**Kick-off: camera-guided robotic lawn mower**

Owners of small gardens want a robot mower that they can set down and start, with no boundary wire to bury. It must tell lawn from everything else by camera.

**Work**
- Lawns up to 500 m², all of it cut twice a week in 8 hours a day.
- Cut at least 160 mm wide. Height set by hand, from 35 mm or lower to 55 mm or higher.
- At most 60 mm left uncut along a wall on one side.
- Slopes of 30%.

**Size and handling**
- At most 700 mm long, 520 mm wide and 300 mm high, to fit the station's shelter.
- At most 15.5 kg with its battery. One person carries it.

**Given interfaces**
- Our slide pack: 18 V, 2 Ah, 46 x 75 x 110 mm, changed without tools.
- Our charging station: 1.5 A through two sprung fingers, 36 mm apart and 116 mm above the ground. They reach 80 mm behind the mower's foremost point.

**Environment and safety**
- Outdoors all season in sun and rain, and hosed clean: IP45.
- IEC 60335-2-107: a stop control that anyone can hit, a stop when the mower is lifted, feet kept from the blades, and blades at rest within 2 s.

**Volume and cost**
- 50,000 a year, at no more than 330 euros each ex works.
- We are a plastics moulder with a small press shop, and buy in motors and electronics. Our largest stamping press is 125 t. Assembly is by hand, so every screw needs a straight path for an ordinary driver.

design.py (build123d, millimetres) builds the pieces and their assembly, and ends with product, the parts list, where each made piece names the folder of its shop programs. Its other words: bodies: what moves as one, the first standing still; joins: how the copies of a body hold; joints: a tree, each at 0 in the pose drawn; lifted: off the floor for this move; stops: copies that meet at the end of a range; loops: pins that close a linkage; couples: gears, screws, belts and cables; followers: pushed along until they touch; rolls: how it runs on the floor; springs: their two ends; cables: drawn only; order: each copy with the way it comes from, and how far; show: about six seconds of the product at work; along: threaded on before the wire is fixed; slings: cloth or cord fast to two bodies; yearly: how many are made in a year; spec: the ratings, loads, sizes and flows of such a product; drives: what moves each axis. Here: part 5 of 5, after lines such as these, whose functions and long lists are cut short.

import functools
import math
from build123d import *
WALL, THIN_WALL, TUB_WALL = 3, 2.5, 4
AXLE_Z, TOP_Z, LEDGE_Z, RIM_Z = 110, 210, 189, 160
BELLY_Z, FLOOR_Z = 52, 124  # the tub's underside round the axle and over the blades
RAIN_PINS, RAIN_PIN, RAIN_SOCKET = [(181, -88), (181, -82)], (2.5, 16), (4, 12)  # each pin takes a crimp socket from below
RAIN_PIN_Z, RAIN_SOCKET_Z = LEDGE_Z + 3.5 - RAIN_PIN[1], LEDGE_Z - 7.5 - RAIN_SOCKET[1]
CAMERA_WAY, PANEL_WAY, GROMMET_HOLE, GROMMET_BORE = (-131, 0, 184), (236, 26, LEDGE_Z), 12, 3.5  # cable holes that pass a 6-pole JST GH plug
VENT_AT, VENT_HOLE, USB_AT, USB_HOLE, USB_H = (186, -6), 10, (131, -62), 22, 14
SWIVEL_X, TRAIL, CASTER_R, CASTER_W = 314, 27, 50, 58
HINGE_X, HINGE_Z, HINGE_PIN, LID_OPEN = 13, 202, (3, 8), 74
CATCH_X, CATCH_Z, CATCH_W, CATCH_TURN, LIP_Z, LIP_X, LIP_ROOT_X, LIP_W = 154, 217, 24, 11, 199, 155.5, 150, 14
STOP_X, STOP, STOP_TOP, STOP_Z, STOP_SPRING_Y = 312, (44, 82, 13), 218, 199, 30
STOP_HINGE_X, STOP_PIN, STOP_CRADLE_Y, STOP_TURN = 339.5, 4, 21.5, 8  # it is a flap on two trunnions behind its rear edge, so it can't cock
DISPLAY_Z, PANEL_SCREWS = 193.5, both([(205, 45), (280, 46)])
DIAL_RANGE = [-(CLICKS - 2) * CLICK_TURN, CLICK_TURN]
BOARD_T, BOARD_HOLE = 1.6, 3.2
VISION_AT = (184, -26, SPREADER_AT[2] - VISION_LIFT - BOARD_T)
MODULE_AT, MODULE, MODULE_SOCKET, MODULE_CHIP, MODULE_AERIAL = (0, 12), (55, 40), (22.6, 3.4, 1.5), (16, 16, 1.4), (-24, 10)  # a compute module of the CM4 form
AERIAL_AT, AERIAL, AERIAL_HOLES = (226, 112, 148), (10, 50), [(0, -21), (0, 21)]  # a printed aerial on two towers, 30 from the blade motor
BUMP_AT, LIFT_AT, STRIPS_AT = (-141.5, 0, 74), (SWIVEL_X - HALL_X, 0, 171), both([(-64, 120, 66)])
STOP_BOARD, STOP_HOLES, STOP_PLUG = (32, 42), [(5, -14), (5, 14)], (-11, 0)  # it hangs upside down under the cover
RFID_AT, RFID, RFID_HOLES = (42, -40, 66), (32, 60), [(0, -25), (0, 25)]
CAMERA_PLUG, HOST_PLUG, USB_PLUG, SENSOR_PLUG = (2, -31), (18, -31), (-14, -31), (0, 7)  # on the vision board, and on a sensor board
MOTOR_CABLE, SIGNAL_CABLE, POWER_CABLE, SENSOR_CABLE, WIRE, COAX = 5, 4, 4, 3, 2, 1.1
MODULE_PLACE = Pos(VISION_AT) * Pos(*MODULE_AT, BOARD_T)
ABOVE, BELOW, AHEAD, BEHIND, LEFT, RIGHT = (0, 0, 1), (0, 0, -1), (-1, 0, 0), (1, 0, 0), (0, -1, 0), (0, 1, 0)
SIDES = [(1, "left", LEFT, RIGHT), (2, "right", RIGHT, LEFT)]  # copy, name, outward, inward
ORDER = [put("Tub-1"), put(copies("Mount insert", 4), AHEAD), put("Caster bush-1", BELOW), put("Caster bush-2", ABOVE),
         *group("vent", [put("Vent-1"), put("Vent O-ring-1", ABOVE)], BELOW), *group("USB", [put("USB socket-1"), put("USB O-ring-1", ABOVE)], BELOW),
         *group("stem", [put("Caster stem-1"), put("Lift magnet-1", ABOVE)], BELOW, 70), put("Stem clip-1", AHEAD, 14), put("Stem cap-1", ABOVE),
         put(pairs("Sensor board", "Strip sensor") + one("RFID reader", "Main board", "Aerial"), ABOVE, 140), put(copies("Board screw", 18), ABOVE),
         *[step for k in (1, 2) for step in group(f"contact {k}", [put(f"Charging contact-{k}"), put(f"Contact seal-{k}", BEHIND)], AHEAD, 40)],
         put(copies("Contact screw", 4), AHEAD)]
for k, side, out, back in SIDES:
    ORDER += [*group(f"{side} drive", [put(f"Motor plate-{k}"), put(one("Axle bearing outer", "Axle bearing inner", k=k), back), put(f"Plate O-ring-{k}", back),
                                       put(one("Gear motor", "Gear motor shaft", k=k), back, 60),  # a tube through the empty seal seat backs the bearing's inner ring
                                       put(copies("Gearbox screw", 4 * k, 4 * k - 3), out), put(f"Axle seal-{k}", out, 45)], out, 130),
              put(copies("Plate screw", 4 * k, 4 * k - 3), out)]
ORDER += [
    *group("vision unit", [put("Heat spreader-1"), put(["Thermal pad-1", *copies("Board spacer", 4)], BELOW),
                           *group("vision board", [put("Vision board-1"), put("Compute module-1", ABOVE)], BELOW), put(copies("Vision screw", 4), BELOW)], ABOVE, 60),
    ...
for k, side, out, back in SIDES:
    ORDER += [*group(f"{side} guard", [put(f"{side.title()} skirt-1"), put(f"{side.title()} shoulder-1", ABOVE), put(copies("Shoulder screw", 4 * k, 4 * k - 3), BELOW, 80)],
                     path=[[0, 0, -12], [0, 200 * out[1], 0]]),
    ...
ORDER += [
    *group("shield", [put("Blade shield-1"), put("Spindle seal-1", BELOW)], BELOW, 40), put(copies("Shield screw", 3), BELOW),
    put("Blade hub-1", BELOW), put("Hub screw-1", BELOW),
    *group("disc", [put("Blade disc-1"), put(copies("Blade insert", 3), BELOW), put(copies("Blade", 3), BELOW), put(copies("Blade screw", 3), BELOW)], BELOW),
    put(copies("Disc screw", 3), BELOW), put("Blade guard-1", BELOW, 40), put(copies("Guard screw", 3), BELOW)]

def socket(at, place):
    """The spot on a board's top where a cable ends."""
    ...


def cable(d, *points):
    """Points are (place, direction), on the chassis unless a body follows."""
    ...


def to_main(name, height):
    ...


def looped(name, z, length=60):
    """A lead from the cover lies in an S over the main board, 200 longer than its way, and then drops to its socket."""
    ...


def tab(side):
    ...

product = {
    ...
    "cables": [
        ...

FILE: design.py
        cable(SIGNAL_CABLE, (socket(VISION_AT, HOST_PLUG), ABOVE), ((188, -64, 158), AHEAD), ((150, -54, 156), AHEAD), ((112, -50, 144), (-1, 0.3, -0.1)), ((90, -38, 143), AHEAD),
              ((20, -10, 140), (-1, 0.4, 0)), ((-104, 25, 132), AHEAD), *to_main("vision", 46)),
        cable(SIGNAL_CABLE, ((*USB_AT, FLOOR_Z + USB_H), ABOVE), ((145, -62, 153), (1, 0, 0.2)), ((157, -60, 156), BEHIND), (socket(VISION_AT, USB_PLUG), BELOW)),
        cable(COAX, ((MODULE_PLACE * Pos(*MODULE_AERIAL, MODULE_SOCKET[2] + BOARD_T + 1)).position, RIGHT), ((160, 18, 147), RIGHT), ((210, 56, 144), (0.3, 1, 0)),
              ((214, 100, 154), RIGHT), (socket(AERIAL_AT, (0, 0)), (1, 0, -0.3))),
        cable(SIGNAL_CABLE, ((*PANEL_WAY[:2], DISPLAY_Z), BELOW), ((*PANEL_WAY[:2], LEDGE_Z - 7), BELOW), ((220, 26, 167), AHEAD), ((60, 18, 168), AHEAD), *looped("display", 168)),
        cable(SENSOR_CABLE, (socket(LIFT_AT, SENSOR_PLUG), ABOVE), ((SWIVEL_X - 3, 10, 180), (-1, 0.3, 0)), ((280, 20, 166), (-1, 0, -0.2)), ((240, 21, 160), AHEAD),
              ((60, 28, 162), AHEAD), ((-104, 58, 150), AHEAD), *to_main("lift", 64)),
        cable(SENSOR_CABLE, ((STOP_X + STOP_PLUG[0], -STOP_PLUG[1], LEDGE_Z - WALL - BOARD_T), BELOW), ((288, 2, 169), AHEAD), ((100, 4, 168), AHEAD), *looped("stop", 158)),
        cable(SENSOR_CABLE, (socket(BUMP_AT, SENSOR_PLUG), ABOVE), ((-131, 9, 92), (1, 0.2, 0)), *to_main("bump", 10)),
        *[cable(SENSOR_CABLE, ((*STRIPS_AT[k - 1][:2], STRIPS_AT[k - 1][2] + 5), ABOVE), ((-79, out[1] * 98, 92), (-0.7, back[1], 0)), *to_main(f"{side} strip", 6))
          for k, side, out, back in SIDES],
        cable(SENSOR_CABLE, ((*RFID_AT[:2], RFID_AT[2] + 5), ABOVE), ((28, -32, 83), (-1, 0.6, 0)), ((-30, 0, 92), (-1, 0.4, 0)), ((-106, 42, 96), AHEAD), *to_main("rfid", 12)),
        *[cable(WIRE, (tab(side), BEHIND), ((-127, side * 15 - 8, 118), (0.3, -0.6, -0.6)), *to_main("charge", 22)) for side in (-1, 1)],
        *[cable(1.2, ((x, y, RAIN_SOCKET_Z), BELOW), ((x - 4, y + 10, 160), (-0.6, 1, 0)), ((156, -51, 160), (-1, 0.2, 0)), ((112, -49, 158), (-1, 0.1, 0)), ((92, -41, 156), AHEAD),
                *looped("rain", 150))
          for x, y in RAIN_PINS]],
    "order": ORDER,
    "show": [{"move": {"height dial": DIAL_RANGE[0]}, "seconds": 1}, {"move": {"roll": 500, "blade disc": 2160}, "seconds": 2.5, "steady": True},
             {"move": {"caster.turn": 70}, "seconds": 0.6},
             {"move": {"stop": STOP_TURN}, "seconds": 0.3}, {"move": {"catch": CATCH_TURN, "stop": 0}, "seconds": 0.3}, {"move": {"lid": LID_OPEN}, "seconds": 1.3}],
    "spec": {"size": [626, 460, 265], "grams": 13900, "volts": 18, "ip": 45},
}
